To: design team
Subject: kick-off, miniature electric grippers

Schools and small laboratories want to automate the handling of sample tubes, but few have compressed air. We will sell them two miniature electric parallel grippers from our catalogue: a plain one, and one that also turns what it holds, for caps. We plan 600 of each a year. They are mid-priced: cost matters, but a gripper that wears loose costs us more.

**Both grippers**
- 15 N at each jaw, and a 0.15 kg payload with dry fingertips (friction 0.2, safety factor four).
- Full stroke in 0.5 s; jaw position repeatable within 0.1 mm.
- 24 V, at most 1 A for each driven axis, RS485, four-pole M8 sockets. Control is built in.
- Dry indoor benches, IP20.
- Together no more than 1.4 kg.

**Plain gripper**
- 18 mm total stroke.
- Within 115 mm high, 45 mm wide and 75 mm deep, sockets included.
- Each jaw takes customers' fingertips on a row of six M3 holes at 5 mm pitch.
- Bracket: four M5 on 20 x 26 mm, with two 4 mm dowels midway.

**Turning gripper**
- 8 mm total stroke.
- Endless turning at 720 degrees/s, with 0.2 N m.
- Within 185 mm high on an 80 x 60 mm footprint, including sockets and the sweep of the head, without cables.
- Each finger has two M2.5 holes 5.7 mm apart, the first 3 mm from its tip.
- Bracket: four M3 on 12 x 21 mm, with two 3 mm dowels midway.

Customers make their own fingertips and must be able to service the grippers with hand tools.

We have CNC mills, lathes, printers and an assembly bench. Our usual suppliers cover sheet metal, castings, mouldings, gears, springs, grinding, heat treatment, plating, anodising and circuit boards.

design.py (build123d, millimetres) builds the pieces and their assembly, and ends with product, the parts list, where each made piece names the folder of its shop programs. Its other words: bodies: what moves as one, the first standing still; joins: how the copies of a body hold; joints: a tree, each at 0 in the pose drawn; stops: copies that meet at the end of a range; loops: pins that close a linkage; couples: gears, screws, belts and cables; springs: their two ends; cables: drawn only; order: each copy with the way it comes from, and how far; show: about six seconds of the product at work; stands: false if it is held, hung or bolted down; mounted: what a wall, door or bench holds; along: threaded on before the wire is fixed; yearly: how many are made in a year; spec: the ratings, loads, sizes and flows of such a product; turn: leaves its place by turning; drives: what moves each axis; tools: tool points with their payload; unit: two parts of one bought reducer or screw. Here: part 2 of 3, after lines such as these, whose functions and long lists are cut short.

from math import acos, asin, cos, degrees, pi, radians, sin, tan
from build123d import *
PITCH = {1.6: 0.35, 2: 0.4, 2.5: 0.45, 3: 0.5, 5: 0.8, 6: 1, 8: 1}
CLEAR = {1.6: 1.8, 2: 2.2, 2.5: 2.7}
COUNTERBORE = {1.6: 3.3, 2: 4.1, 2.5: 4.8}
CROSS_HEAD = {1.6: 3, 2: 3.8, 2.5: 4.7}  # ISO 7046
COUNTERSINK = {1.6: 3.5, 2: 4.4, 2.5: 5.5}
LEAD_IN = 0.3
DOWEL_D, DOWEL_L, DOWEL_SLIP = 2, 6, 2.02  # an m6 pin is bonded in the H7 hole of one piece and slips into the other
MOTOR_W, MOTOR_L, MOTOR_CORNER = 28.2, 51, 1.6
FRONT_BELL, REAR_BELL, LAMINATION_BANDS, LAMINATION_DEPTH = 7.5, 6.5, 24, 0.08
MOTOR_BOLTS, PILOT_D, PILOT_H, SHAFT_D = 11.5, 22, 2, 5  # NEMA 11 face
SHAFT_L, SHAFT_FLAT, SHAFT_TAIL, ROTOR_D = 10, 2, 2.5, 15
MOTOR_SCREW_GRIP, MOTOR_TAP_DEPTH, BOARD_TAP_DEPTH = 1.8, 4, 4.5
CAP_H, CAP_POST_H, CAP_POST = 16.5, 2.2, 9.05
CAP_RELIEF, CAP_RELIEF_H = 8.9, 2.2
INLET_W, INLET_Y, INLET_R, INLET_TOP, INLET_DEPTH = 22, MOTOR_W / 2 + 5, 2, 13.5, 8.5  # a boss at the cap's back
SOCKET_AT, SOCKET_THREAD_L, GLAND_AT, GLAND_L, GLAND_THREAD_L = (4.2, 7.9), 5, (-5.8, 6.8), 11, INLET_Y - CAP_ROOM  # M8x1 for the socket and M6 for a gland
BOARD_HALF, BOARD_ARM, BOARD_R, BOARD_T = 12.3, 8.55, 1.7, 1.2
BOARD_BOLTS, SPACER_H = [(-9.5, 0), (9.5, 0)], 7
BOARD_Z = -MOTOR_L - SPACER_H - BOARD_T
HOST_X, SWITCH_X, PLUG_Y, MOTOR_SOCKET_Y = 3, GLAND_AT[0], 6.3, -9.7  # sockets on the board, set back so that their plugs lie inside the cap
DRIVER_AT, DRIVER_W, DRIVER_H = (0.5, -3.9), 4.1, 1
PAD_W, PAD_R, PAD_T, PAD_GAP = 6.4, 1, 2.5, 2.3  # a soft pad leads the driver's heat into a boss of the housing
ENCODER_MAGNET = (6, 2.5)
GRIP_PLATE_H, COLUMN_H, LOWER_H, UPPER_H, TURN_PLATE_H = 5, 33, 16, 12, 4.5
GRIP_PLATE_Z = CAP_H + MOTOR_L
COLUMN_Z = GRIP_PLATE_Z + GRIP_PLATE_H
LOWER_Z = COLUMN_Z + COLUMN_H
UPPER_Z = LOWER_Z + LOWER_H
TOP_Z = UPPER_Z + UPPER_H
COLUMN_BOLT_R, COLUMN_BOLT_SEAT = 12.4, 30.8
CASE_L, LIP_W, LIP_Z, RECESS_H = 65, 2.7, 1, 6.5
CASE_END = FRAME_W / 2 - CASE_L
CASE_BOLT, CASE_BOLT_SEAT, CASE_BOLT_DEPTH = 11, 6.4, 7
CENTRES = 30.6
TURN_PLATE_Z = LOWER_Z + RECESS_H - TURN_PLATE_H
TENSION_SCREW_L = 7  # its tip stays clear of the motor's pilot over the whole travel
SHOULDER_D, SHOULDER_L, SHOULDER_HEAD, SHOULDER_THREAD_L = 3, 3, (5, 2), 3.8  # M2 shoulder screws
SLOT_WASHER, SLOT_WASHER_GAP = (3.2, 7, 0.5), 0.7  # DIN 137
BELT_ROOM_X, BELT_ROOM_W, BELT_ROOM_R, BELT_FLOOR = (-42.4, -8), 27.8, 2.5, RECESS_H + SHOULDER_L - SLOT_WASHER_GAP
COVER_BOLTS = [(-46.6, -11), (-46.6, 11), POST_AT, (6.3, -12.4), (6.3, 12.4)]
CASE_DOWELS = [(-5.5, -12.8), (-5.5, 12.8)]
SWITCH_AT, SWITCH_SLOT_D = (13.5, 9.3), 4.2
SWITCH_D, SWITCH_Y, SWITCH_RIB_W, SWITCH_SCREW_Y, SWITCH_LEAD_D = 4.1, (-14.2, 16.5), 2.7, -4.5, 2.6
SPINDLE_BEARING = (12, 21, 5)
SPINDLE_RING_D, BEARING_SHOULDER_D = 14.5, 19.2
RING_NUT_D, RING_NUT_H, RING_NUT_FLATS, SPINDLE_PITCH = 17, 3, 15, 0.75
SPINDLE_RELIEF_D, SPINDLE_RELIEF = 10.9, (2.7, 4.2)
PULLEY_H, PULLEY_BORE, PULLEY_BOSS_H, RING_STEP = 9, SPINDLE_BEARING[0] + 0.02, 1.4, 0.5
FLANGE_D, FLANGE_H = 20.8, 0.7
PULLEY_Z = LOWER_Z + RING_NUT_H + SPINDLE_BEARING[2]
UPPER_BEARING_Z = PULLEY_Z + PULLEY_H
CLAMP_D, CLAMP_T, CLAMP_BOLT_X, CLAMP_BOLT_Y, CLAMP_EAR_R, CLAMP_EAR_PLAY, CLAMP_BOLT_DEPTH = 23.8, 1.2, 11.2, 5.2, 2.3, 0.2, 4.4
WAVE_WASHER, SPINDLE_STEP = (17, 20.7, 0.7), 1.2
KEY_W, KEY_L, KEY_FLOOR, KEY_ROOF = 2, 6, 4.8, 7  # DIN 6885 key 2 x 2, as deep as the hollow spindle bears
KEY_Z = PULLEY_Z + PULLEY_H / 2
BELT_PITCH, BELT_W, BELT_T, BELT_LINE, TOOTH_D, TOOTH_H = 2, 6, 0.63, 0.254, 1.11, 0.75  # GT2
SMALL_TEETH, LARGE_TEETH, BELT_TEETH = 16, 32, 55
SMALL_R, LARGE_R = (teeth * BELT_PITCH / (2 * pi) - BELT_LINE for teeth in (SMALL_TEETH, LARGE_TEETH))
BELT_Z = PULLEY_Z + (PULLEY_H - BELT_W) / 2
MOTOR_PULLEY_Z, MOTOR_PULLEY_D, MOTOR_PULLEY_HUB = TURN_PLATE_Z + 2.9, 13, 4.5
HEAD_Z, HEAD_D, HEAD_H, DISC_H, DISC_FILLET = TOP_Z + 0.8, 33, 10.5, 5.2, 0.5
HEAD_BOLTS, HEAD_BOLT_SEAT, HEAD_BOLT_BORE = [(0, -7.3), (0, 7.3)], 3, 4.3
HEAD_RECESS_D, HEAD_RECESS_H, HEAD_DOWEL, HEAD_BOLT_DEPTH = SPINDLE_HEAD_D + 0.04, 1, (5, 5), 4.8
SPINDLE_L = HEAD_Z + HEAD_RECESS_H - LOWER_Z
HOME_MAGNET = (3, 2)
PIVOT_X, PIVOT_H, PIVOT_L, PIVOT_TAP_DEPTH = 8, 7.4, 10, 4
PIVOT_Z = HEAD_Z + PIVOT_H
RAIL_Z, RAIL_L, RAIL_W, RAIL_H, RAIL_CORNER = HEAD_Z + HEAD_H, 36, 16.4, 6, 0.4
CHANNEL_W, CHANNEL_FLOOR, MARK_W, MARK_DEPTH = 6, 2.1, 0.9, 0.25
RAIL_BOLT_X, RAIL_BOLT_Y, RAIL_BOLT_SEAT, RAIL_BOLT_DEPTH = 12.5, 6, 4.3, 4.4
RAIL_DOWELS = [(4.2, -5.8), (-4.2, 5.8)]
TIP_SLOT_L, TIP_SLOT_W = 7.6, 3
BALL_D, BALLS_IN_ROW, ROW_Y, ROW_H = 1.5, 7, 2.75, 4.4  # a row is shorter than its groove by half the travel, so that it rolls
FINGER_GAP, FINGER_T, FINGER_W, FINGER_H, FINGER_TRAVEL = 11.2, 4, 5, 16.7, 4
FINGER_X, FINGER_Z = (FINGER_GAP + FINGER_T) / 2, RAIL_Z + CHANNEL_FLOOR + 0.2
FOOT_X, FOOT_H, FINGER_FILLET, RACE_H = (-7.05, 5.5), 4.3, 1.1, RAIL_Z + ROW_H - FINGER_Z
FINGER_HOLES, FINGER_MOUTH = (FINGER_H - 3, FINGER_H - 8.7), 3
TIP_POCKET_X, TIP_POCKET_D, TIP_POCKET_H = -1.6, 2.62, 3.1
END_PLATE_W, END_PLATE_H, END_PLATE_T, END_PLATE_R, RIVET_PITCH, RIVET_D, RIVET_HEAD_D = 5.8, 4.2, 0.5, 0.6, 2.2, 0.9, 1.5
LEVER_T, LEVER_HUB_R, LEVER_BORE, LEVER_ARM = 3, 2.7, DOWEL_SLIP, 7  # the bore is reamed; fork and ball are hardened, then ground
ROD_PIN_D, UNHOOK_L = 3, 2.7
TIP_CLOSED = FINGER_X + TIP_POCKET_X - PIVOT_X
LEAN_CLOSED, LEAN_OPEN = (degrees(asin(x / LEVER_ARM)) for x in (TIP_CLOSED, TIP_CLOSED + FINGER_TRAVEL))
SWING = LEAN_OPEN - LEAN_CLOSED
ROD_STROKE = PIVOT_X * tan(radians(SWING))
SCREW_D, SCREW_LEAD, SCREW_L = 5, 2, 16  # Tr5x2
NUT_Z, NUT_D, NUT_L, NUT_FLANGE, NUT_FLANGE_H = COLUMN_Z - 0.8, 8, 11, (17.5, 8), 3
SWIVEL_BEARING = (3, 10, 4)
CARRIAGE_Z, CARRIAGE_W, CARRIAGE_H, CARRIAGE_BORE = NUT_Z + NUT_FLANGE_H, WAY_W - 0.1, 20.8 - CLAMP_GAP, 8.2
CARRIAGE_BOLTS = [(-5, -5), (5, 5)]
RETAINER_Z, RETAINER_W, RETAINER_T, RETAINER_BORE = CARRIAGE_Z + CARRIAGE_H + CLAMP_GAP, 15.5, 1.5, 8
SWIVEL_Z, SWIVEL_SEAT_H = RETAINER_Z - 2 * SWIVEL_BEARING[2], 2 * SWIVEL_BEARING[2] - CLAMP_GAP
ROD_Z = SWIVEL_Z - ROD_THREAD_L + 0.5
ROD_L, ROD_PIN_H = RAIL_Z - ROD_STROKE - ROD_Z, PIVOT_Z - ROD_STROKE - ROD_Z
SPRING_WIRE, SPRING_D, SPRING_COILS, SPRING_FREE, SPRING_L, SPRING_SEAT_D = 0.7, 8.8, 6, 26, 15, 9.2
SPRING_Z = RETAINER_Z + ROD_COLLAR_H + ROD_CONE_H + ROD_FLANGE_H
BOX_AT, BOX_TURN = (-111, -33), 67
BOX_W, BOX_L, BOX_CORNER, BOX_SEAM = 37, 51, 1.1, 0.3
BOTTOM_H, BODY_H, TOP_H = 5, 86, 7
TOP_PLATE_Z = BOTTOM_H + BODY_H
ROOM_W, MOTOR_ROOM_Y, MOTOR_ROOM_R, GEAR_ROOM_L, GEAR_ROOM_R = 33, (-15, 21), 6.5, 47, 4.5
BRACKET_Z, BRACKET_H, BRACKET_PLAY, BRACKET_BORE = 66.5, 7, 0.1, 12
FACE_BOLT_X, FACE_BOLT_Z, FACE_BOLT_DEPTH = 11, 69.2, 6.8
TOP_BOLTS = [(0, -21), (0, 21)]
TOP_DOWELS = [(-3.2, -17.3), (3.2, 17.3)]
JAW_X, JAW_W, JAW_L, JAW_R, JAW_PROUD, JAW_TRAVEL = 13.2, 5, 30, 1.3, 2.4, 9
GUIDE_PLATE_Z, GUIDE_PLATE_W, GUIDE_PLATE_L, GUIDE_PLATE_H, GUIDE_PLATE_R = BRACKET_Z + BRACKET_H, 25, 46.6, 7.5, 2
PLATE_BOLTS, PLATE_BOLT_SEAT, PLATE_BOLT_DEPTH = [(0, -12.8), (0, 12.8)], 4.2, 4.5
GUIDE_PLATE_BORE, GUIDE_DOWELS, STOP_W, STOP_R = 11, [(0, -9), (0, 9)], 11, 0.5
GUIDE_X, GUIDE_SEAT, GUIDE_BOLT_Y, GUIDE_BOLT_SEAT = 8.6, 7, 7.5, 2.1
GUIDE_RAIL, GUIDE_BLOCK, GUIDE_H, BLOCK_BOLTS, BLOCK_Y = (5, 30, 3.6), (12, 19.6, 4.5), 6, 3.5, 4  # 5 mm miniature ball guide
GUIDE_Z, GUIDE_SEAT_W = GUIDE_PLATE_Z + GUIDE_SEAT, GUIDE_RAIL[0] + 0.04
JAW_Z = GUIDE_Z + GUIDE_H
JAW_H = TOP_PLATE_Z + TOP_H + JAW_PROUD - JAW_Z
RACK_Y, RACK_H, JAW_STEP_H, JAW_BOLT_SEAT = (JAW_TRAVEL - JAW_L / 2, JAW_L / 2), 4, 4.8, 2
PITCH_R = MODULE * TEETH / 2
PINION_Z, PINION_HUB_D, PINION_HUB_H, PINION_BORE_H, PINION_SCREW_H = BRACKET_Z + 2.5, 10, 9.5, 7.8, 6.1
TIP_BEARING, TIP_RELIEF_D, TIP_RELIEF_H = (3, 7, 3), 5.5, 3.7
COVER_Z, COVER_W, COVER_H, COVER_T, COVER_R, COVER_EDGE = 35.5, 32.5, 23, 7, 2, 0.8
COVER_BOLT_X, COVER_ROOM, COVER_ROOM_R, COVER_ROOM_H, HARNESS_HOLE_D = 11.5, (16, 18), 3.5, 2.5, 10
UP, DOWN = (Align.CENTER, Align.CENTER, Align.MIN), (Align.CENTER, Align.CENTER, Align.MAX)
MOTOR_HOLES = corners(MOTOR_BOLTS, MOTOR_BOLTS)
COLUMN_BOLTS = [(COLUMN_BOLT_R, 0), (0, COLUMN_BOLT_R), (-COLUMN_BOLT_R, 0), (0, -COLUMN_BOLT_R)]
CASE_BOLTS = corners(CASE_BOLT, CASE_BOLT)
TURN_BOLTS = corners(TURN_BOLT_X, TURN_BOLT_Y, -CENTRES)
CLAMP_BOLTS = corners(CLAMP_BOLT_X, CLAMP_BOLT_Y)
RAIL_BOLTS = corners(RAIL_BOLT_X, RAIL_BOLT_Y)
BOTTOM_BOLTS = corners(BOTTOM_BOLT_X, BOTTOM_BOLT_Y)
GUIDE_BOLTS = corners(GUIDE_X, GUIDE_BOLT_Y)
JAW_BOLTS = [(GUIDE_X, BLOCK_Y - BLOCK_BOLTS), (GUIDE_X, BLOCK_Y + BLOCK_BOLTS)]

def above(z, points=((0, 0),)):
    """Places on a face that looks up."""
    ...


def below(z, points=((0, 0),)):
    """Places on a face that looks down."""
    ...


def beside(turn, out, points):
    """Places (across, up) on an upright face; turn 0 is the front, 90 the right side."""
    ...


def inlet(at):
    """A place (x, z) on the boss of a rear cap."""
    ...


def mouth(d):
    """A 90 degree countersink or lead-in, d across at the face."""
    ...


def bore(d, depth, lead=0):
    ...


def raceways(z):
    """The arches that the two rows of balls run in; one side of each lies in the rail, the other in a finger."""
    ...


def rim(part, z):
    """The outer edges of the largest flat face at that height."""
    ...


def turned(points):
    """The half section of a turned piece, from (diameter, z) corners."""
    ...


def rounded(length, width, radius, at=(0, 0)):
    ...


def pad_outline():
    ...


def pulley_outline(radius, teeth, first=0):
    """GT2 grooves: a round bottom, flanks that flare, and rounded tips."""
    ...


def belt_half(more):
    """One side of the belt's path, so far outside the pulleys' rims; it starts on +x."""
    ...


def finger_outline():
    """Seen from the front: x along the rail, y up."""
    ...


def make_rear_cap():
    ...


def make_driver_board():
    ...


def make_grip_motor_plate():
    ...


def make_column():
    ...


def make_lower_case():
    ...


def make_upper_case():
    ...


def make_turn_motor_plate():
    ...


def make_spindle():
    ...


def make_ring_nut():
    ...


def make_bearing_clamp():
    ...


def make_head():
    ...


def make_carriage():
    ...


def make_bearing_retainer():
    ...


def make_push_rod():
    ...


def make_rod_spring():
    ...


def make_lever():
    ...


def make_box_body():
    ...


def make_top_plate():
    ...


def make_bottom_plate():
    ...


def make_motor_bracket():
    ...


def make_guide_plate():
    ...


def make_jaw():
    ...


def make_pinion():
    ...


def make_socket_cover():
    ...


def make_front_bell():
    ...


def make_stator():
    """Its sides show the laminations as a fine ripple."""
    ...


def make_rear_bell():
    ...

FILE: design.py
def make_rotor(shaft, flat):
    with BuildPart() as rotor:
        with Locations((0, 0, -MOTOR_L - SHAFT_TAIL)):
            Cylinder(SHAFT_D / 2, SHAFT_TAIL + MOTOR_L + shaft, align=UP)
        chamfer(rim(rotor, shaft), LEAD_IN)
        with Locations((0, 0, -FRONT_BELL - 0.05)):
            Cylinder(ROTOR_D / 2, MOTOR_L - FRONT_BELL - REAR_BELL - 0.1, align=DOWN)
        if flat:
            with Locations((SHAFT_FLAT, 0, PILOT_H + 0.5)):
                Box(SHAFT_D, SHAFT_D, shaft, align=(Align.MIN, Align.CENTER, Align.MIN), mode=Mode.SUBTRACT)
    return rotor.part


def make_lead_nut():
    with BuildPart() as nut:
        with BuildSketch():
            SlotOverall(*NUT_FLANGE, rotation=45)
        extrude(amount=NUT_FLANGE_H)
        Cylinder(NUT_D / 2, NUT_L, align=UP)
        Hole(SCREW_D / 2 + 0.02)
        with Locations(*above(NUT_FLANGE_H, CARRIAGE_BOLTS)):
            bore(2, NUT_FLANGE_H)
    return nut.part


def make_motor_pulley():
    top = MOTOR_PULLEY_HUB + BELT_W + 1
    with BuildPart() as pulley:
        extrude(pulley_outline(SMALL_R, SMALL_TEETH, 180 / SMALL_TEETH), top)
        revolve(turned([(2 * SMALL_R + LEAD_IN, top - 2.5 * LEAD_IN), (2 * SMALL_R + LEAD_IN, top), (2 * SMALL_R - 4 * LEAD_IN, top)]), Axis.Z, mode=Mode.SUBTRACT)
        Cylinder(MOTOR_PULLEY_D / 2, MOTOR_PULLEY_HUB, align=UP)
        Hole(SHAFT_D / 2)
        with Locations(*beside(90, MOTOR_PULLEY_D / 2, [(0, MOTOR_PULLEY_HUB / 2)])):
            bore(3, MOTOR_PULLEY_D / 2)
    return pulley.part


def make_spindle_pulley():
    with BuildPart() as pulley:
        Cylinder(SPINDLE_RING_D / 2, PULLEY_H, align=UP)
        extrude(Pos(0, 0, PULLEY_BOSS_H) * pulley_outline(LARGE_R, LARGE_TEETH), PULLEY_H - PULLEY_BOSS_H - RING_STEP)
        with Locations(*above(PULLEY_H - RING_STEP)):
            Cylinder(FLANGE_D / 2, FLANGE_H, align=DOWN)  # the belt runs between this flange and the motor pulley's hub
        with Locations(*above(PULLEY_H)):
            bore(PULLEY_BORE, PULLEY_H, LEAD_IN)
        Box(KEY_ROOF, KEY_W + 0.01, PULLEY_H, align=(Align.MIN, Align.CENTER, Align.MIN), mode=Mode.SUBTRACT)
    return pulley.part


def make_belt():
    pitch_line, inward = belt_half(BELT_LINE), BELT_LINE + TOOTH_H - TOOTH_D / 2
    places = [2 * k / BELT_TEETH for k in range((BELT_TEETH + 1) // 2)]
    with BuildPart() as belt:
        with BuildSketch():
            for more, mode in ((BELT_T, Mode.ADD), (0.01, Mode.SUBTRACT)):
                with BuildLine():
                    add(belt_half(more))
                    mirror(about=Plane.XZ)
                make_face(mode=mode)
            teeth = [pitch_line @ u + (pitch_line % u).rotate(Axis.Z, 90) * inward for u in places]
            with Locations(*teeth, *[(at.X, -at.Y) for at in teeth[1:]]):
                Circle(TOOTH_D / 2)
        extrude(amount=BELT_W)
    return belt.part


def make_rail():
    with BuildPart() as rail:
        extrude(rounded(RAIL_L, RAIL_W, RAIL_CORNER), RAIL_H)
        with Locations(*above(CHANNEL_FLOOR)):
            Box(RAIL_L, CHANNEL_W, RAIL_H, align=UP, mode=Mode.SUBTRACT)
        raceways(ROW_H)
        with Locations((0, -RAIL_W / 2, RAIL_H / 2)):
            Box(RAIL_L, 2 * MARK_DEPTH, MARK_W, mode=Mode.SUBTRACT)
        with BuildSketch():
            with GridLocations(2 * PIVOT_X, 0, 2, 1):
                SlotOverall(TIP_SLOT_L, TIP_SLOT_W)
        extrude(amount=CHANNEL_FLOOR, mode=Mode.SUBTRACT)
        with Locations(*above(RAIL_H, RAIL_BOLTS)):
            bore(CLEAR[1.6], RAIL_H)
            bore(COUNTERBORE[1.6], RAIL_H - RAIL_BOLT_SEAT)
        with Locations(*below(0, RAIL_DOWELS)):
            bore(DOWEL_SLIP, DOWEL_L / 2 + 0.3, LEAD_IN)
    return rail.part


def rivets(mode):
    """The two studs on a finger's end, peened flush into its end plate."""
    with GridLocations(RIVET_PITCH, 0, 2, 1):
        Cylinder(RIVET_D / 2, END_PLATE_T, align=UP, mode=mode)
        with Locations((0, 0, END_PLATE_T)):
            Cone(RIVET_D / 2, RIVET_HEAD_D / 2, (RIVET_HEAD_D - RIVET_D) / 2, align=DOWN, mode=mode)


def make_finger():
    holes = [(0, z) for z in FINGER_HOLES]
    with BuildPart() as finger:
        extrude(Plane.XZ * finger_outline(), FINGER_W / 2, both=True)
        raceways(RACE_H)
        with Locations(*below(0, [(TIP_POCKET_X, 0)])):
            bore(TIP_POCKET_D, TIP_POCKET_H, LEAD_IN)
        with Locations(*beside(90, FINGER_T / 2, holes), *beside(270, FINGER_T / 2, holes)):
            bore(2.5, FINGER_T)  # M2.5 for the user's fingertip
            mouth(FINGER_MOUTH)
        with Locations(*FINGER_ENDS):
            rivets(Mode.ADD)
    return finger.part


def make_ball_row():
    with BuildPart() as row:
        with Locations(*[(-(k + 0.5) * (BALL_D - 0.01), 0) for k in range(BALLS_IN_ROW)]):
            Sphere(BALL_D / 2)
    return row.part


def make_end_plate():
    with BuildPart() as plate:
        extrude(rounded(END_PLATE_W, END_PLATE_H, END_PLATE_R), END_PLATE_T)
        rivets(Mode.SUBTRACT)
    return plate.part


def make_home_switch():
    near, far = SWITCH_Y
    with BuildPart() as switch:
        with BuildSketch(Plane.XZ.offset(-near)):
            Circle(SWITCH_D / 2)
            Rectangle(SWITCH_D / 2 + 0.2, SWITCH_RIB_W, align=(Align.MIN, Align.CENTER))
        extrude(amount=near - far)
        chamfer(switch.faces().sort_by(Axis.Y)[0].edges(), 0.4)
        with Locations(*beside(90, SWITCH_D, [(SWITCH_SCREW_Y, 0)])):
            bore(2, 2 * SWITCH_D)
    return switch.part


def make_guide_rail():
    with BuildPart() as rail:
        Box(*GUIDE_RAIL, align=UP)
        with GridLocations(GUIDE_RAIL[0], 0, 2, 1):
            with Locations((0, 0, GUIDE_RAIL[2] - 1)):
                Box(0.7, GUIDE_RAIL[1], 0.7, rotation=(0, 45, 0), mode=Mode.SUBTRACT)
        with GridLocations(0, 2 * GUIDE_BOLT_Y, 1, 2):
            Hole(1)
    return rail.part


def make_guide_block():
    with BuildPart() as block:
        with Locations(*above(GUIDE_H)):
            Box(*GUIDE_BLOCK, align=DOWN)
        Box(GUIDE_RAIL[0] + 0.04, GUIDE_BLOCK[1], GUIDE_RAIL[2] + 0.02, align=UP, mode=Mode.SUBTRACT)
        with GridLocations(GUIDE_RAIL[0] + 0.04, 0, 2, 1):
            with Locations((0, 0, GUIDE_RAIL[2] - 1)):
                Box(0.69, GUIDE_BLOCK[1], 0.69, rotation=(0, 45, 0))
        with GridLocations(0, 2 * BLOCK_BOLTS, 1, 2):
            Hole(1)
    return block.part


def make_panel_socket():
    with BuildPart() as socket:
        with BuildSketch():
            RegularPolygon(5, 6, major_radius=False)
        extrude(amount=2)
        Cylinder(4, 9, align=UP)
        Cylinder(4, SOCKET_THREAD_L, align=DOWN)
        with Locations(*above(9)):
            bore(5.8, 6)
        with Locations(*above(3, [(-1.7, 0.5), (-1.1, -1.4), (1.1, -1.4), (1.7, 0.5)])):
            Cylinder(0.5, 5, align=UP)
    return socket.part


def make_grommet():
    wall, lip, hole = BOX_L / 2 - MOTOR_ROOM_Y[1], HARNESS_HOLE_D + 2, HARNESS_HOLE_D - 4
    with BuildPart() as grommet:
        revolve(turned([(hole, 1), (lip, 1), (lip, 0), (HARNESS_HOLE_D, 0), (HARNESS_HOLE_D, -wall), (lip - 0.6, -wall), (HARNESS_HOLE_D - 1, -wall - 1), (hole, -wall - 1)]), Axis.Z)
    return grommet.part


def make_gland():
    with BuildPart() as gland:
        revolve(turned([(0, -GLAND_THREAD_L), (6, -GLAND_THREAD_L), (6, 0), (7, 0), (7, GLAND_L - 1.5), (5, GLAND_L), (0, GLAND_L)]), Axis.Z)
        for z, height in ((0, 2.5), (4, 4)):
            with BuildSketch(Plane.XY.offset(z)):
                RegularPolygon(4, 6, major_radius=False, rotation=30)
            extrude(amount=height)
        Hole(SWITCH_LEAD_D / 2)
    return gland.part


def make_thermal_pad():
    """With the dent that the driver presses into it."""
    with BuildPart() as pad:
        extrude(pad_outline(), PAD_T)
        with Locations((*DRIVER_AT, PAD_GAP - DRIVER_H + 0.05)):
            Box(DRIVER_W, DRIVER_W, PAD_T, align=UP, mode=Mode.SUBTRACT)
    return pad.part


# ================================================================ standard parts
def make_ring(inside, outside, height):
    with BuildPart() as ring:
        Cylinder(outside / 2, height, align=UP)
        if inside:
            Hole(inside / 2)
    return ring.part


def make_bearing(size, split):
    """Inner and outer ring; split is the inner ring's outside diameter."""
    return make_ring(size[0], split, size[2]), make_ring(split + 0.1, size[1], size[2])


def hexagon_socket(z, across, depth):
    with BuildSketch(Plane.XY.offset(z)) as socket:
        RegularPolygon(across / 2, 6, major_radius=False)
    extrude(socket.sketch, -depth, mode=Mode.SUBTRACT)


def cross_recess(z, across):
    with BuildSketch(Plane.XZ) as wing:
        Polygon((-across / 2, z), (-across / 6, z - across / 2.6), (across / 6, z - across / 2.6), (across / 2, z), align=None)
    for turn in (0, 90):
        extrude(Rot(0, 0, turn) * wing.sketch, across / 9, both=True, mode=Mode.SUBTRACT)


def shank(d, length):
    return [(0, -length), (0.76 * d, -length), (d, 0.12 * d - length)]


def make_socket_screw(d, length):
    head = {1.6: 3, 2: 3.8, 2.5: 4.5}[d]
    with BuildPart() as screw:
        revolve(turned([*shank(d, length), (d, 0), (head, 0), (head, 0.9 * d), (head - 0.15 * d, d), (0, d)]), Axis.Z)
        hexagon_socket(d, 2 if d > 2 else 1.5, 0.55 * d)
    return screw.part


def make_button_screw(d, length):
    with BuildPart() as screw:
        revolve(turned([*shank(d, length), (d, 0), (4.7, 0), (4.7, 0.2), (4.3, 0.6), (3.4, 1.1), (1.9, 1.4), (0, 1.4)]), Axis.Z)
        hexagon_socket(1.4, 1.5, 0.9)
    return screw.part


def make_cross_screw(d, length):
    head = CROSS_HEAD[d]
    sunk = (COUNTERSINK[d] - head) / 2
    with BuildPart() as screw:
        revolve(turned([*shank(d, length), (d, -sunk - (head - d) / 2), (head, -sunk), (head, 0), (0, 0)]), Axis.Z)
        cross_recess(0, 0.6 * head)
    return screw.part


def make_shoulder_screw():
    head, top = SHOULDER_HEAD[0], SHOULDER_L + SHOULDER_HEAD[1]
    with BuildPart() as screw:
        revolve(turned([*shank(2, SHOULDER_THREAD_L), (2, 0), (SHOULDER_D, 0), (SHOULDER_D, SHOULDER_L), (head, SHOULDER_L), (head, top - 0.2), (head - 0.4, top), (0, top)]), Axis.Z)
        hexagon_socket(top, 2, 1.2)
    return screw.part


def make_set_screw(d, length):
    with BuildPart() as screw:
        revolve(turned([*shank(d, length), (d, 0), (0, 0)]), Axis.Z)
        hexagon_socket(0, {2: 0.9, 3: 1.5, 6: 3}[d], 1.2 if d < 6 else 2)
    return screw.part


def make_dowel(length, d=DOWEL_D):
    with BuildPart() as dowel:
        Cylinder(d / 2, length, align=UP)
        chamfer(dowel.edges().filter_by(GeomType.CIRCLE), 0.2)
    return dowel.part


def make_rod_nut():
    with BuildPart() as nut:
        with BuildSketch():
            RegularPolygon(2.75, 6, major_radius=False)
        extrude(amount=2.4)
        revolve(turned([(3, 0), (5.5, 0), (6.5, 0.4), (6.5, 2), (5.5, 2.4), (3, 2.4)]), Axis.Z, mode=Mode.INTERSECT)
    return nut.part


def make_key():
    with BuildPart() as key:
        with BuildSketch():
            SlotOverall(KEY_L, KEY_W, rotation=90)
        extrude(amount=KEY_W)
    return key.part


# ================================================================ places
BOX = Pos(*BOX_AT) * Rot(0, 0, BOX_TURN)
GRIP_MOTOR, TURN_MOTOR, BOX_MOTOR = Pos(0, 0, GRIP_PLATE_Z), Pos(-CENTRES, 0, TURN_PLATE_Z), BOX * Pos(0, 0, BRACKET_Z)
MOTORS = (GRIP_MOTOR, TURN_MOTOR, BOX_MOTOR)
CAPS = [motor * Pos(0, 0, -MOTOR_L - CAP_H) for motor in MOTORS[:2]]
PAIR = (Rot(0, 0, 0), Rot(0, 0, 180))
FINGERS = [side * Pos(FINGER_X, 0, FINGER_Z) for side in PAIR]
FINGER_ENDS = beside(270, -FOOT_X[0], [(0, RACE_H)]) + beside(90, FOOT_X[1], [(0, RACE_H)])
BALL_ROWS = [Pos(FOOT_X[1], side * ROW_Y, RACE_H) for side in (-1, 1)]
JAWS = [BOX * side * Pos(0, -JAW_TRAVEL, JAW_Z) for side in PAIR]
SWITCH = Pos(SWITCH_AT[0], 0, UPPER_Z + SWITCH_AT[1])
COVER = BOX * beside(180, BOX_L / 2, [(0, COVER_Z)])[0]
SOCKETS = [COVER * Pos(0, 0, COVER_T), *[cap * inlet(SOCKET_AT) * Rot(0, 0, 30) for cap in CAPS]]

if __name__ == "__main__":
    front_bell, stator, rear_bell, rotor = make_front_bell(), make_stator(), make_rear_bell(), make_rotor(SHAFT_L, True)
    rear_cap, board, spacer, magnet = make_rear_cap(), make_driver_board(), make_ring(CLEAR[2], 4, SPACER_H), make_ring(0, *ENCODER_MAGNET)
    lever, finger, end_plate, ball_row, jaw = make_lever(), make_finger(), make_end_plate(), make_ball_row(), make_jaw()
    pad, panel_socket, shoulder_screw, slot_washer = make_thermal_pad(), make_panel_socket(), make_shoulder_screw(), make_ring(*SLOT_WASHER)
    spindle_inner, spindle_outer = make_bearing(SPINDLE_BEARING, 14.9)
    swivel_inner, swivel_outer = make_bearing(SWIVEL_BEARING, 5.2)
    tip_inner, tip_outer = make_bearing(TIP_BEARING, 4.3)
    dowel, pivot, set_screw = make_dowel(DOWEL_L), make_dowel(PIVOT_L), make_set_screw(3, 3)
    guide_rail, guide_block = make_guide_rail(), make_guide_block()
    socket = {size: make_socket_screw(*size) for size in ((1.6, 8), (2, 4), (2, 6), (2, 8), (2, 12), (2, 25), (2, 35), (2.5, 5), (2.5, 12))}
    sunk = {size: make_cross_screw(*size) for size in ((1.6, 5), (2, TENSION_SCREW_L), (2, 10), (2, 16), (2.5, 8), (2.5, 10), (2.5, 30))}
    button = make_button_screw(2.5, 20)

    assembly = Compound(children=[
        Pos(0, 0, COLUMN_Z) * make_column(),  # Column-1
        GRIP_MOTOR * make_grip_motor_plate(),  # Grip motor plate-1
        Pos(0, 0, LOWER_Z) * make_lower_case(),  # Lower case-1
        Pos(0, 0, UPPER_Z) * make_upper_case(),  # Upper case-1
        TURN_MOTOR * make_turn_motor_plate(),  # Turn motor plate-1
        GRIP_MOTOR * front_bell,  # Grip motor front bell-1
        GRIP_MOTOR * stator,  # Grip motor stator-1
        GRIP_MOTOR * rear_bell,  # Grip motor rear bell-1
        GRIP_MOTOR * make_rotor(SCREW_L, False),  # Grip motor rotor-1
        Pos(0, 0, NUT_Z) * make_lead_nut(),  # Lead nut-1
        *[motor * front_bell for motor in MOTORS[1:]],  # Motor front bell
        *[motor * stator for motor in MOTORS[1:]],  # Motor stator
        *[motor * rear_bell for motor in MOTORS[1:]],  # Motor rear bell
        *[motor * rotor for motor in MOTORS[1:]],  # Motor rotor
        *[motor * place * socket[2.5, 5] for motor in MOTORS for place in above(MOTOR_SCREW_GRIP, MOTOR_HOLES)],  # Motor screw
        *[motor * Pos(0, 0, -MOTOR_L - SHAFT_TAIL - ENCODER_MAGNET[1]) * magnet for motor in MOTORS],  # Encoder magnet
        *[motor * Pos(0, 0, BOARD_Z) * board for motor in MOTORS],  # Driver board
        *[motor * place * spacer for motor in MOTORS for place in above(BOARD_Z + BOARD_T, BOARD_BOLTS)],  # Board spacer
        *[motor * place * socket[2, 12] for motor in MOTORS for place in below(BOARD_Z, BOARD_BOLTS)],  # Board screw
        *[motor * Pos(0, 0, BOARD_Z - PAD_GAP) * pad for motor in MOTORS],  # Thermal pad
        *[cap * rear_cap for cap in CAPS],  # Rear cap
        *[place * panel_socket for place in SOCKETS],  # Panel socket
        CAPS[0] * inlet(GLAND_AT) * make_set_screw(6, 5),  # Blanking plug-1
        CAPS[1] * inlet(GLAND_AT) * make_gland(),  # Gland-1
        *[cap * place * button for cap in CAPS for place in below(CAP_RELIEF_H, MOTOR_HOLES)],  # Cap screw
        *[place * socket[2, 35] for place in above(COLUMN_Z + COLUMN_BOLT_SEAT, COLUMN_BOLTS)],  # Column screw
        *[place * socket[2.5, 12] for place in above(LOWER_Z + CASE_BOLT_SEAT, CASE_BOLTS)],  # Case screw
        *[place * shoulder_screw for place in above(LOWER_Z + RECESS_H, TURN_BOLTS)],  # Slot screw
        *[place * slot_washer for place in above(LOWER_Z + BELT_FLOOR, TURN_BOLTS)],  # Slot washer
        beside(270, -CASE_END, [(0, TURN_PLATE_Z + TURN_PLATE_H / 2)])[0] * sunk[2, TENSION_SCREW_L],  # Tension screw-1
        *[place * dowel for place in above(UPPER_Z - DOWEL_L / 2, CASE_DOWELS)],  # Case dowel
        *[place * sunk[2, 16] for place in above(TOP_Z, COVER_BOLTS)],  # Upper case screw
        SWITCH * make_home_switch(),  # Home switch-1
        SWITCH * beside(90, 4 - SWITCH_SLOT_D / 2, [(SWITCH_SCREW_Y, 0)])[0] * make_set_screw(2, 4),  # Switch screw-1
        Pos(-CENTRES, 0, MOTOR_PULLEY_Z) * make_motor_pulley(),  # Motor pulley-1
        Pos(-CENTRES, 0, MOTOR_PULLEY_Z) * beside(90, SHAFT_FLAT + 3, [(0, MOTOR_PULLEY_HUB / 2)])[0] * set_screw,  # Set screw-1
        Pos(0, 0, BELT_Z) * make_belt(),  # Belt-1
        Pos(0, 0, LOWER_Z) * make_spindle(),  # Spindle-1
        Pos(0, 0, LOWER_Z) * make_ring_nut(),  # Ring nut-1
        Pos(0, 0, PULLEY_Z) * make_spindle_pulley(),  # Spindle pulley-1
        beside(90, KEY_FLOOR, [(0, KEY_Z)])[0] * make_key(),  # Pulley key-1
        Pos(0, 0, PULLEY_Z) * make_bearing_clamp(),  # Bearing clamp-1
        *[place * sunk[1.6, 5] for place in above(PULLEY_Z + CLAMP_T, CLAMP_BOLTS)],  # Clamp screw
        *[Pos(0, 0, z) * spindle_inner for z in (LOWER_Z + RING_NUT_H, UPPER_BEARING_Z)],  # Spindle bearing inner ring
        *[Pos(0, 0, z) * spindle_outer for z in (LOWER_Z + RING_NUT_H, UPPER_BEARING_Z)],  # Spindle bearing outer ring
        Pos(0, 0, UPPER_BEARING_Z + SPINDLE_BEARING[2]) * make_ring(*WAVE_WASHER),  # Wave washer-1
        Pos(0, 0, HEAD_Z) * make_head(),  # Head-1
        Pos(*HEAD_DOWEL, LOWER_Z + SPINDLE_L - DOWEL_L / 2) * dowel,  # Head dowel-1
        *[place * socket[2, 6] for place in above(HEAD_Z + HEAD_BOLT_SEAT, HEAD_BOLTS)],  # Head screw
        Pos(SWITCH_AT[0], 0, HEAD_Z) * make_ring(0, *HOME_MAGNET),  # Home magnet-1
        Pos(0, 0, CARRIAGE_Z) * make_carriage(),  # Carriage-1
        Pos(0, 0, RETAINER_Z) * make_bearing_retainer(),  # Bearing retainer-1
        *[place * socket[2, 25] for place in above(RETAINER_Z + RETAINER_T, CARRIAGE_BOLTS)],  # Carriage screw
        *[Pos(0, 0, SWIVEL_Z + k * SWIVEL_BEARING[2]) * swivel_inner for k in (0, 1)],  # Swivel bearing inner ring
        *[Pos(0, 0, SWIVEL_Z + k * SWIVEL_BEARING[2]) * swivel_outer for k in (0, 1)],  # Swivel bearing outer ring
        Pos(0, 0, ROD_Z) * make_push_rod(),  # Push rod-1
        Pos(0, 0, SPRING_Z) * make_rod_spring(),  # Rod spring-1
        below(SWIVEL_Z)[0] * make_rod_nut(),  # Rod nut-1
        beside(0, -DOWEL_L / 2, [(0, ROD_Z + ROD_PIN_H)])[0] * make_dowel(DOWEL_L, ROD_PIN_D),  # Rod pin-1
        *[side * beside(0, 0, [(PIVOT_X, PIVOT_Z)])[0] * Rot(0, 0, -LEAN_CLOSED) * lever for side in PAIR],  # Lever
        *[side * beside(0, -PIVOT_L / 2, [(PIVOT_X, PIVOT_Z)])[0] * pivot for side in PAIR],  # Pivot pin
        *[place * set_screw for turn in (0, 180) for place in beside(turn, PIVOT_L / 2 + 3, [(-PIVOT_X, PIVOT_Z), (PIVOT_X, PIVOT_Z)])],  # Pivot screw
        *[place * dowel for place in above(RAIL_Z - DOWEL_L / 2, RAIL_DOWELS)],  # Rail dowel
        Pos(0, 0, RAIL_Z) * make_rail(),  # Rail-1
        *[place * socket[1.6, 8] for place in above(RAIL_Z + RAIL_BOLT_SEAT, RAIL_BOLTS)],  # Rail screw
        *[place * finger for place in FINGERS],  # Finger
        *[place * end * end_plate for place in FINGERS for end in FINGER_ENDS],  # End plate
        *[place * at * ball_row for place in FINGERS for at in BALL_ROWS],  # Ball row
        BOX * Pos(0, 0, BOTTOM_H) * make_box_body(),  # Box body-1
        BOX * Pos(0, 0, TOP_PLATE_Z) * make_top_plate(),  # Top plate-1
        BOX * make_bottom_plate(),  # Bottom plate-1
        BOX_MOTOR * make_motor_bracket(),  # Motor bracket-1
        BOX * Pos(0, 0, GUIDE_PLATE_Z) * make_guide_plate(),  # Guide plate-1
        *[BOX * place * dowel for place in above(GUIDE_PLATE_Z - DOWEL_L / 2, GUIDE_DOWELS)],  # Guide dowel
        *[BOX * place * dowel for place in above(TOP_PLATE_Z - DOWEL_L / 2, TOP_DOWELS)],  # Top dowel
        *[BOX * place * socket[2, 8] for place in above(GUIDE_PLATE_Z + PLATE_BOLT_SEAT, PLATE_BOLTS)],  # Guide plate screw
        *[BOX * side * Pos(GUIDE_X, 0, GUIDE_Z) * guide_rail for side in PAIR],  # Guide rail
        *[place * Pos(GUIDE_X, BLOCK_Y, -GUIDE_H) * guide_block for place in JAWS],  # Guide block
        *[BOX * place * socket[2, 8] for place in below(GUIDE_PLATE_Z + GUIDE_BOLT_SEAT, GUIDE_BOLTS)],  # Guide screw
        *[place * jaw for place in JAWS],  # Jaw
        *[place * at * socket[2, 4] for place in JAWS for at in above(JAW_BOLT_SEAT, JAW_BOLTS)],  # Jaw screw

        BOX * Pos(0, 0, PINION_Z) * make_pinion(),  # Pinion-1
        BOX * beside(90, SHAFT_FLAT + 3, [(0, PINION_Z + PINION_SCREW_H)])[0] * set_screw,  # Set screw-2
        BOX * Pos(0, 0, TOP_PLATE_Z) * tip_inner,  # Tip bearing inner ring-1
        BOX * Pos(0, 0, TOP_PLATE_Z) * tip_outer,  # Tip bearing outer ring-1
        *[BOX * place * sunk[2.5, 8] for turn in (0, 180) for place in beside(turn, BOX_L / 2, [(-FACE_BOLT_X, FACE_BOLT_Z), (FACE_BOLT_X, FACE_BOLT_Z)])],  # Face screw
        *[BOX * place * sunk[2.5, 30] for place in above(TOP_PLATE_Z + TOP_H, TOP_BOLTS)],  # Top screw
        *[BOX * place * sunk[2.5, 10] for place in below(0, BOTTOM_BOLTS)],  # Bottom screw
        COVER * make_grommet(),  # Grommet-1
        COVER * make_socket_cover(),  # Socket cover-1
        *[COVER * Pos(x, 0, COVER_T) * sunk[2, 10] for x in (-COVER_BOLT_X, COVER_BOLT_X)],  # Cover screw
    ])


# ================================================================ the product
def made(name, material, finish, **more):
    return {name: {"folder": name.lower().replace(" ", "_"), "material": material, "finish": finish, **more}}


def thread(male, d, start, end, pitch=None):
    return {"male": male, "d": d, "pitch": pitch or PITCH[d], "from": start, "to": end}


def tapped_holes(d, points, z0, z1):
    return [thread(False, d, [x, y, z0], [x, y, z1]) for x, y in points]


def cross_screw(d, length):
    return {"bought": f"ISO7046 M{d}x{length} countersunk cross-head screw", "material": "stainless steel 304", "finish": "stainless steel",
            "threads": [thread(True, d, [0, 0, (d - COUNTERSINK[d]) / 2], [0, 0, -length])]}


def stepper(prefix, name):
    return {f"{prefix} front bell": {"bought": name, "material": ALUMINIUM, "finish": BELL, "grams": 14, "threads": tapped_holes(2.5, MOTOR_HOLES, 0, -MOTOR_TAP_DEPTH)},
            f"{prefix} stator": {"bought": name, "material": "electrical steel M400-50A", "finish": "#41423f paint", "grams": 122},
            f"{prefix} rear bell": {"bought": name, "material": ALUMINIUM, "finish": BELL, "grams": 12,
                                    "threads": tapped_holes(2.5, MOTOR_HOLES, CAP_POST_H - MOTOR_L, REAR_BELL - MOTOR_L) + tapped_holes(2, BOARD_BOLTS, -MOTOR_L, BOARD_TAP_DEPTH - MOTOR_L)},
            f"{prefix} rotor": {"bought": name, "material": "stainless steel 303", "finish": "steel", "grams": 42}}


def copies(name, first, last=None):
    return [f"{name}-{k}" for k in (range(first, last + 1) if last else range(1, first + 1))]


def put(names, way=None, travel=30, **more):
    return {"put": [names] if isinstance(names, str) else names, **({"from": list(way), "travel": travel} if way else {}), **more}


def point(place, x=0, y=0, z=0):
    return list((place * Pos(x, y, z)).position)


def heading(place, x=0, y=0, z=0):
    return list((place * Pos(x, y, z)).position - place.position)


def lead(d, finish, place, *stations):
    """A fixed cable through (point, direction) stations."""
    return {"d": d, "finish": finish, "through": [["frame", point(place, *at), heading(place, *way)] for at, way in stations]}


def motor_steps(k, parts):
    """A motor takes its encoder magnet and its board."""
    return [put(parts), put(f"Encoder magnet-{k}", UNDER), put(copies("Board spacer", 2 * k - 1, 2 * k), UNDER), put(f"Driver board-{k}", UNDER),
            put(copies("Board screw", 2 * k - 1, 2 * k), UNDER)]


def cap_steps(k, port):
    """A cap takes its pad, its socket and a gland or plug; the leads are plugged into the board before it closes."""
    return [{"group": f"cap {k}", "steps": [put(f"Rear cap-{k}"), put(f"Thermal pad-{k}", OVER), put(port, BACK), put(f"Panel socket-{k + 1}", BACK)]},
            put(f"@cap {k}", UNDER), put(copies("Cap screw", 4 * k - 3, 4 * k), UNDER)]


def bearing(name, k):
    return [f"{name} bearing inner ring-{k}", f"{name} bearing outer ring-{k}"]


def finger_parts(k):
    return [f"Finger-{k}", *copies("End plate", 2 * k - 1, 2 * k), *copies("Ball row", 2 * k - 1, 2 * k)]


ALUMINIUM = "aluminium 6061-T6"
BLACK, BELL, BLUE, SILVER = (f"{colour} anodised" for colour in ("#343846", "#2b303c", "#3a7094", "#d2d2c8"))
OVER, UNDER, FRONT, BACK, LEFT, RIGHT = [0, 0, 1], [0, 0, -1], [0, -1, 0], [0, 1, 0], [-1, 0, 0], [1, 0, 0]
BOX_FRONT, BOX_BACK, BOX_RIGHT = heading(BOX, y=-1), heading(BOX, y=1), heading(BOX, x=1)
STEPPER = "NEMA 11 hybrid stepper motor 28 x 51, 1.8 deg, 0.67 A, 0.14 N m, double shaft cut to length"
SCREW_STEPPER = "NEMA 11 stepper motor 28 x 51 with Tr5x2 lead screw and nut, 1.5 A, 0.14 N m"
FINGER_GUIDE = "ball guide finger assembly of the 10 mm long-stroke parallel gripper (MHZL2-10 pattern), stroke 8, 440C at 58 HRC, preloaded by graded balls"
BALL_GUIDE = "miniature linear ball guide, size 5, long block, rail 30 tapped from below"
MOTOR_PARTS = ("front bell", "stator", "rear bell", "rotor")
UNHOOK = [UNHOOK_L * cos(radians(SWING)), 0, UNHOOK_L * sin(radians(SWING))]
PLUG_H = GLAND_AT[1]
GLAND_X, _, GLAND_Z = point(CAPS[1] * inlet(GLAND_AT))

product = {
    "name": "Miniature electric grippers, rotary and box",
    "yearly": 600,
    "pieces": {
        **made("Rear cap", ALUMINIUM, BELL),
        **made("Driver board", "FR4", "green plastic"),
        **made("Grip motor plate", ALUMINIUM, BLACK),
        **made("Column", ALUMINIUM, BLACK),
        **made("Lower case", ALUMINIUM, BLACK),
        **made("Upper case", ALUMINIUM, BLACK),
        **made("Turn motor plate", ALUMINIUM, BLACK),
        **made("Spindle", "stainless steel 303", "stainless steel", threads=[thread(True, SPINDLE_BEARING[0], [0, 0, 0], [0, 0, SPINDLE_RELIEF[0]], SPINDLE_PITCH)]),
        **made("Ring nut", "brass C360", "brass", threads=[thread(False, SPINDLE_BEARING[0], [0, 0, 0], [0, 0, RING_NUT_H], SPINDLE_PITCH)]),
        **made("Bearing clamp", "stainless steel 304", "stainless steel"),
        **made("Head", ALUMINIUM, BLACK),
        **made("Carriage", "brass C360", "brass"),
        **made("Bearing retainer", "stainless steel 304", "stainless steel"),
        **made("Push rod", "stainless steel 303", "stainless steel"),
        **made("Lever", "case-hardening steel 16MnCr5", "blackened steel"),
        **made("Rod spring", "spring steel", "steel"),
        **made("Box body", ALUMINIUM, BLUE),
        **made("Top plate", ALUMINIUM, SILVER),
        **made("Bottom plate", ALUMINIUM, SILVER),
        **made("Motor bracket", ALUMINIUM, SILVER),
        **made("Guide plate", ALUMINIUM, BLACK),
        **made("Jaw", "alloy steel 42CrMo4", "blackened steel"),
        **made("Pinion", "alloy steel 42CrMo4", "steel"),
        **made("Socket cover", ALUMINIUM, BELL),
        **stepper("Grip motor", SCREW_STEPPER),
        **stepper("Motor", STEPPER),
        "Lead nut": {"bought": SCREW_STEPPER, "material": "phosphor bronze", "finish": "bronze", "grams": 4, "threads": tapped_holes(2, CARRIAGE_BOLTS, NUT_FLANGE_H, 0)},
        "Motor pulley": {"bought": "GT2 timing pulley, 16 teeth, bore 5, without flanges", "material": ALUMINIUM, "finish": "aluminium", "grams": 3,
                         "threads": [thread(False, 3, [MOTOR_PULLEY_D / 2, 0, MOTOR_PULLEY_HUB / 2], [SHAFT_FLAT, 0, MOTOR_PULLEY_HUB / 2])]},
        "Spindle pulley": {"bought": "GT2 timing pulley, 32 teeth, one flange, bore 12 H7 with a 2 mm keyway", "material": ALUMINIUM, "finish": "aluminium"},
        "Pulley key": {"bought": "DIN6885 parallel key 2 x 2 x 6", "material": "steel C45", "finish": "steel"},
        "Belt": {"bought": "GT2 timing belt 110 x 6", "material": "rubber", "finish": "black rubber", "grams": 1},
        "Home switch": {"bought": "reed switch for a 4 mm round slot, two-wire, 24 V 40 mA", "material": "PBT-GF30", "finish": "#ecebd2 plastic", "grams": 3,
                        "threads": [thread(False, 2, [SWITCH_D / 2, SWITCH_SCREW_Y, 0], [-SWITCH_D / 2, SWITCH_SCREW_Y, 0])]},
        **{name: {"bought": FINGER_GUIDE, "material": "stainless steel 420", "finish": "stainless steel"} for name in ("Rail", "End plate", "Ball row")},
        "Finger": {"bought": FINGER_GUIDE, "material": "stainless steel 420", "finish": "stainless steel",
                   "threads": [thread(False, 2.5, [FINGER_T / 2, 0, z], [-FINGER_T / 2, 0, z]) for z in FINGER_HOLES]},
        "Guide rail": {"bought": BALL_GUIDE, "material": "stainless steel 420", "finish": "steel", "grams": 4,
                       "threads": tapped_holes(2, [(0, -GUIDE_BOLT_Y), (0, GUIDE_BOLT_Y)], 0, GUIDE_RAIL[2])},
        "Guide block": {"bought": BALL_GUIDE, "material": "stainless steel 420", "finish": "steel", "grams": 4,
                        "threads": tapped_holes(2, [(0, -BLOCK_BOLTS), (0, BLOCK_BOLTS)], GUIDE_H, GUIDE_RAIL[2])},
        "Panel socket": {"bought": "M8 panel connector, 4 poles, 30 V 3 A", "material": "brass C360", "finish": "nickel", "grams": 5,
                         "threads": [thread(True, 8, [0, 0, 0], [0, 0, -SOCKET_THREAD_L])]},
        "Gland": {"bought": "cable gland M6 for 2 to 3.2 mm", "material": "brass C360", "finish": "nickel", "grams": 3, "threads": [thread(True, 6, [0, 0, 0], [0, 0, -GLAND_THREAD_L])]},
        "Thermal pad": {"bought": "soft thermal gap pad 6.4 x 6.4 x 2.5, 3 W/m K, self-adhesive", "material": "silicone", "finish": "grey rubber", "grams": 0.3},
        "Grommet": {"bought": "rubber grommet for a 10 mm hole, bore 6", "material": "rubber", "finish": "black rubber", "grams": 0.5},
        "Board spacer": {"bought": f"spacer 4 x {CLEAR[2]} x {SPACER_H}", "material": "PA6", "finish": "white plastic", "grams": 0.1},
        "Wave washer": {"bought": "wave washer for a 21 mm bearing, 60 N at 0.7", "material": "spring steel", "finish": "steel", "grams": 0.2},
        "Encoder magnet": {"bought": "MAGNET 6x2.5"},
        "Home magnet": {"bought": "MAGNET 3x2"},
        **{f"{name} bearing {ring} ring": {"bought": f"BEARING {size}"} for name, size in (("Spindle", 6801), ("Swivel", 623), ("Tip", 683)) for ring in ("inner", "outer")},
        **{name: {"bought": "ISO2338 2x6"} for name in ("Case dowel", "Head dowel", "Rail dowel", "Guide dowel", "Top dowel")},
        **{name: {"bought": f"ISO8734 {d}x{length} hardened dowel pin", "material": "bearing steel 100Cr6", "finish": "steel"}
           for name, d, length in (("Rod pin", ROD_PIN_D, DOWEL_L), ("Pivot pin", DOWEL_D, PIVOT_L))},
        "Rod nut": {"bought": "ISO4032 M3"},
        "Set screw": {"bought": "ISO4026 M3x3"},
        "Pivot screw": {"bought": "ISO4026 M3x3", "finish": "stainless steel"},
        "Blanking plug": {"bought": "ISO4026 M6x5"},
        "Slot screw": {"bought": "shoulder screw 3 x 3 with M2 thread", "material": "stainless steel 303", "finish": "stainless steel",
                       "threads": [thread(True, 2, [0, 0, 0], [0, 0, -SHOULDER_THREAD_L])]},
        "Slot washer": {"bought": "DIN137 M3"},
        "Switch screw": {"bought": "ISO4026 M2x4", "finish": "brass"},
        "Cap screw": {"bought": "ISO7380 M2.5x20", "finish": "stainless steel"},
        **{name: {"bought": f"ISO4762 {size}", "finish": "stainless steel"} for name, size in (
            ("Motor screw", "M2.5x5"), ("Board screw", "M2x12"), ("Column screw", "M2x35"), ("Case screw", "M2.5x12"),
            ("Head screw", "M2x6"), ("Carriage screw", "M2x25"), ("Rail screw", "M1.6x8"), ("Guide screw", "M2x8"), ("Guide plate screw", "M2x8"), ("Jaw screw", "M2x4"))},
        **{name: cross_screw(*size) for name, size in (
            ("Tension screw", (2, TENSION_SCREW_L)), ("Upper case screw", (2, 16)), ("Clamp screw", (1.6, 5)), ("Face screw", (2.5, 8)),
            ("Top screw", (2.5, 30)), ("Bottom screw", (2.5, 10)), ("Cover screw", (2, 10)))},
    },
    "bodies": {
        "frame": ["Column-1", "Box body-1"],
        "spindle": ["Spindle-1", "Ring nut-1", "Spindle pulley-1", "Pulley key-1", *copies("Spindle bearing inner ring", 2), "Head-1", "Head dowel-1", *copies("Head screw", 2),
                    "Home magnet-1", *copies("Pivot pin", 2), *copies("Pivot screw", 4), "Rail-1", *copies("Rail dowel", 2), *copies("Rail screw", 4)],
        "turn rotor": ["Motor rotor-1", "Encoder magnet-2", "Motor pulley-1", "Set screw-1"],
        "grip rotor": ["Grip motor rotor-1", "Encoder magnet-1"],
        "carriage": ["Carriage-1", "Lead nut-1", "Bearing retainer-1", *copies("Carriage screw", 2), *copies("Swivel bearing outer ring", 2)],
        "rod": ["Push rod-1", "Rod spring-1", "Rod nut-1", "Rod pin-1", *copies("Swivel bearing inner ring", 2)],
        "right lever": ["Lever-1"],
        "left lever": ["Lever-2"],
        "right finger": finger_parts(1),
        "left finger": finger_parts(2),
        "pinion": ["Motor rotor-2", "Encoder magnet-3", "Pinion-1", "Set screw-2", "Tip bearing inner ring-1"],
        "right jaw": ["Jaw-1", "Guide block-1", *copies("Jaw screw", 1, 2)],
        "left jaw": ["Jaw-2", "Guide block-2", *copies("Jaw screw", 3, 4)],
    },
    "joins": [
        ["Encoder magnet-1", "Grip motor rotor-1", "glue"], ["Encoder magnet-2", "Motor rotor-1", "glue"], ["Encoder magnet-3", "Motor rotor-2", "glue"],
        ["Home magnet-1", "Head-1", "glue"], ["Head dowel-1", "Spindle-1", "glue"], ["Rod pin-1", "Push rod-1", "glue"],
        *[[f"Case dowel-{k}", "Lower case-1", "glue"] for k in (1, 2)], *[[f"Guide dowel-{k}", "Motor bracket-1", "glue"] for k in (1, 2)],
        *[[f"Rail dowel-{k}", "Head-1", "glue"] for k in (1, 2)], *[[f"Top dowel-{k}", "Guide plate-1", "glue"] for k in (1, 2)],
        *[[f"Thermal pad-{k}", seat, "glue"] for k, seat in enumerate(("Rear cap-1", "Rear cap-2", "Bottom plate-1"), 1)],
        ["Grommet-1", "Box body-1", "snap"], ["Tip bearing outer ring-1", "Top plate-1", "glue"],
        # threadlocker holds the ring nut, the rod nut, all set screws and every screw that turns or slides; only the nuts are listed
        ["Ring nut-1", "Spindle-1", "glue"], ["Rod nut-1", "Push rod-1", "glue"],
    ],
    "joints": [
        {"name": "turn", "type": "hinge", "on": "frame", "moves": "spindle", "at": [0, 0, UPPER_Z], "axis": OVER},
        {"name": "turn rotor", "type": "hinge", "on": "frame", "moves": "turn rotor", "at": point(TURN_MOTOR), "axis": OVER},
        {"name": "grip", "type": "slide", "on": "frame", "moves": "carriage", "at": [0, 0, CARRIAGE_Z], "axis": OVER, "range": [0, ROD_STROKE]},
        {"name": "grip rotor", "type": "hinge", "on": "frame", "moves": "grip rotor", "at": point(GRIP_MOTOR), "axis": OVER},
        {"name": "rod", "type": "slide", "on": "spindle", "moves": "rod", "at": [0, 0, HEAD_Z], "axis": OVER, "range": [0, ROD_STROKE]},
        {"name": "right lever", "type": "hinge", "on": "spindle", "moves": "right lever", "at": [PIVOT_X, 0, PIVOT_Z], "axis": BACK, "range": [0, SWING]},
        {"name": "left lever", "type": "hinge", "on": "spindle", "moves": "left lever", "at": [-PIVOT_X, 0, PIVOT_Z], "axis": FRONT, "range": [0, SWING]},
        {"name": "right finger", "type": "slide", "on": "spindle", "moves": "right finger", "at": point(FINGERS[0]), "axis": RIGHT, "range": [0, FINGER_TRAVEL]},
        {"name": "left finger", "type": "slide", "on": "spindle", "moves": "left finger", "at": point(FINGERS[1]), "axis": LEFT, "range": [0, FINGER_TRAVEL]},
        {"name": "jaws", "type": "slide", "on": "frame", "moves": "right jaw", "at": point(JAWS[0], GUIDE_X), "axis": BOX_BACK, "range": [0, JAW_TRAVEL]},
        {"name": "pinion", "type": "hinge", "on": "frame", "moves": "pinion", "at": point(BOX_MOTOR), "axis": OVER},
        {"name": "left jaw", "type": "slide", "on": "frame", "moves": "left jaw", "at": point(JAWS[1], GUIDE_X), "axis": BOX_FRONT, "range": [0, JAW_TRAVEL]},
    ],
    "stops": [
        {"joint": "grip", "at": 0, "between": ["End plate-1", "End plate-3"]},
        {"joint": "grip", "at": ROD_STROKE, "between": ["Push rod-1", "Rail-1"]},
        *[{"joint": "jaws", "at": at, "between": ["Jaw-1", "Guide plate-1"]} for at in (0, JAW_TRAVEL)],
    ],
    "loops": [
        {"between": ["carriage", "rod"], "at": [0, 0, SWIVEL_Z + SWIVEL_BEARING[2]], "axis": OVER},
        *[{"between": [f"{side} lever", "rod"], "type": "slot", "at": [0, 0, ROD_Z + ROD_PIN_H], "axis": BACK, "along": heading(place, *UNHOOK)} for side, place in zip(("right", "left"), PAIR)],
        *[{"between": [f"{side} finger", f"{side} lever"], "type": "slot", "at": point(place, PIVOT_X + TIP_CLOSED, 0, PIVOT_Z + LEVER_ARM * cos(radians(LEAN_CLOSED))), "axis": BACK, "along": OVER}
          for side, place in zip(("right", "left"), PAIR)],
    ],
    "springs": [{"copy": "Rod spring-1", "from": ["rod", [0, 0, SPRING_Z]], "to": ["spindle", [0, 0, SPRING_Z + SPRING_L]]}],
    "couples": [
        {"follows": "turn rotor", "drive": "turn", "between": ["Motor pulley-1", "Spindle pulley-1"], "belt": "Belt-1"},
        {"follows": "grip rotor", "drive": "grip", "ratio": -360 / SCREW_LEAD, "between": ["Grip motor rotor-1", "Lead nut-1"], "unit": True},
        {"follows": "pinion", "drive": "jaws", "ratio": degrees(1 / PITCH_R), "between": ["Pinion-1", "Jaw-1"]},
        {"follows": "left jaw", "drive": "pinion", "ratio": radians(PITCH_R), "between": ["Jaw-2", "Pinion-1"]},
    ],
    "drives": [
        # Turn and box motor give 0.11 N m running and 0.14 holding at 0.67 A: through the 2:1 belt, and through the 3 mm pinion to both jaws together.
        # The grip motor is wound for 1.5 A, so the 0.67 A that a board can give at most makes 0.063 N m: 100 N through the lead screw (50% efficient).
        # No axis has a brake: the box gripper's grip lasts while there is power, and the rotary gripper's fingers are sprung toward closed.
        {"joint": "turn", "by": ["Motor stator-1", "Motor rotor-1"], "rated": 0.2, "peak": 0.26, "speed": 720},
        {"joint": "grip", "by": ["Grip motor stator-1", "Grip motor rotor-1"], "rated": 45, "peak": 100, "speed": 13},
        {"joint": "jaws", "by": ["Motor stator-2", "Motor rotor-2"], "rated": 33, "peak": 42, "speed": 22},
    ],
    "tools": [
        {"on": "Rail-1", "at": [0, 0, FINGER_Z + FINGER_H], "payload_kg": 0.15},
        {"on": "Jaw-1", "at": point(JAWS[0], JAW_X, 0, JAW_H), "payload_kg": 0.15},
    ],
    # Supply: 24 V from the host machine, 1 A at most for each board; the host's stop button removes it. A step-down converter on each board makes 3.3 V, 30 mA.
    # Grip motor: driver U2 of board 1, motor lead to J2, encoder U3 under the shaft's magnet; a harness brings 24 V and RS485 from the cap's M8 socket to J1.
    # Turn motor: the same on board 2; the home switch's grey lead passes the gland and ends at its J3.
    # Box motor: the same on board 3, with the M8 socket in the cover.
    "cables": [
        *[lead(1.2, "red plastic", motor, ((0, MOTOR_SOCKET_Y, 4 - MOTOR_L), (0, 0, -1)), ((0, MOTOR_SOCKET_Y, -MOTOR_L - SPACER_H + 1), (0, 0, -1))) for motor in MOTORS],
        lead(SWITCH_LEAD_D, "#d5d8d6 plastic", Pos(), ((SWITCH_AT[0], SWITCH_Y[1], UPPER_Z + SWITCH_AT[1]), (0, 1, -0.3)), ((14.5, 24, 122), (0.15, 0.5, -1)),
             ((16.5, 31, 107), (0, 0.3, -1)), ((6, 32, 97), (-1, 0.15, -0.3)), ((-24, 39, 76), (-0.5, 0.3, -1)), ((GLAND_X, 42, GLAND_Z + 10), (-0.15, 0, -1)),
             ((GLAND_X, INLET_Y + GLAND_L + 1, GLAND_Z), (0, -1, 0)), ((GLAND_X, PLUG_Y, GLAND_Z), (0, -1, 0))),
        *[lead(1.6, "black rubber", cap, ((HOST_X, PLUG_Y, PLUG_H), (0, 1, 0)), ((SOCKET_AT[0] - 0.6, INLET_Y - SOCKET_THREAD_L, PLUG_H), (0, 1, 0))) for cap in CAPS],
        lead(1.6, "black rubber", BOX, ((HOST_X, PLUG_Y, BRACKET_Z - MOTOR_L - CAP_H + PLUG_H), (0, 1, 0)), ((HOST_X, BOARD_HALF, BRACKET_Z - MOTOR_L - CAP_H + PLUG_H), (0, 1, 0)),
             ((2, 17.5, 13), (0, 0, 1)), ((0, 17.5, COVER_Z - 6), (0, 0, 1)), ((0, 23.5, COVER_Z), (0, 1, 0)), ((0, BOX_L / 2 + COVER_T - SOCKET_THREAD_L, COVER_Z), (0, 1, 0))),
    ],
    "order": [
        {"group": "rotary gripper", "steps": [
            *motor_steps(1, [*[f"Grip motor {part}-1" for part in MOTOR_PARTS], "Lead nut-1"]), *cap_steps(1, "Blanking plug-1"),
            put("Grip motor plate-1", OVER), put(copies("Motor screw", 1, 4), OVER),
            {"group": "swivel", "steps": [put("Push rod-1"), put("Rod pin-1", FRONT), put("Bearing retainer-1", UNDER), put(bearing("Swivel", 2), UNDER), put(bearing("Swivel", 1), UNDER),
                                          put("Rod nut-1", UNDER), put("Carriage-1", UNDER)]},
            put("@swivel", OVER), put(copies("Carriage screw", 2), OVER, 70),
            put("Column-1", OVER, 80), put(copies("Column screw", 4), OVER, 80),
            put("Lower case-1", OVER, 50), put(copies("Case screw", 4), OVER, 50), put(copies("Case dowel", 2), OVER),
            {"group": "spindle", "steps": [put("Spindle-1"), put("Head dowel-1", OVER), put("Wave washer-1", UNDER), put(bearing("Spindle", 2), UNDER), put("Pulley key-1", RIGHT),
                                           put("Spindle pulley-1", UNDER), put("Bearing clamp-1", UNDER), put(bearing("Spindle", 1), UNDER), put("Ring nut-1", UNDER)]},
            put("Rod spring-1", OVER, 50), put("@spindle", OVER, 45), put(copies("Clamp screw", 4), OVER),
            put("Belt-1", in_place="wound"),  # the loose loop goes over bearing and flange; the motor, slid inward, then lifts its pulley's chamfer into it
            {"group": "turn motor", "steps": [*motor_steps(2, [f"Motor {part}-1" for part in MOTOR_PARTS]), put("Motor pulley-1", OVER), put("Set screw-1", RIGHT),
                                              put("Turn motor plate-1", OVER), put(copies("Motor screw", 5, 8), OVER)]},
            put("@turn motor", UNDER, 130), put(copies("Slot washer", 4), OVER), put(copies("Slot screw", 4), OVER),
            put("Upper case-1", OVER), put(copies("Upper case screw", 5), OVER), put("Tension screw-1", LEFT),
            {"group": "head", "steps": [put("Head-1"), put("Home magnet-1", UNDER), put(copies("Rail dowel", 2), OVER)]},
            put("@head", OVER), put(copies("Head screw", 2), OVER),
            put("Lever-1", path=[UNHOOK, [0, 0, 20]]), put("Lever-2", path=[heading(PAIR[1], *UNHOOK), [0, 0, 20]]),
            put(copies("Pivot pin", 2), FRONT), put(copies("Pivot screw", 1, 2), FRONT), put(copies("Pivot screw", 3, 4), BACK),
            {"group": "finger guide", "steps": [put(["Rail-1", *finger_parts(1)]), put(finger_parts(2), LEFT)]},  # as its supplier sends it
            put("@finger guide", OVER), put(copies("Rail screw", 4), OVER),
            put("Home switch-1", BACK, 40), put("Switch screw-1", RIGHT), *cap_steps(2, "Gland-1")]},
        put("@rotary gripper"),
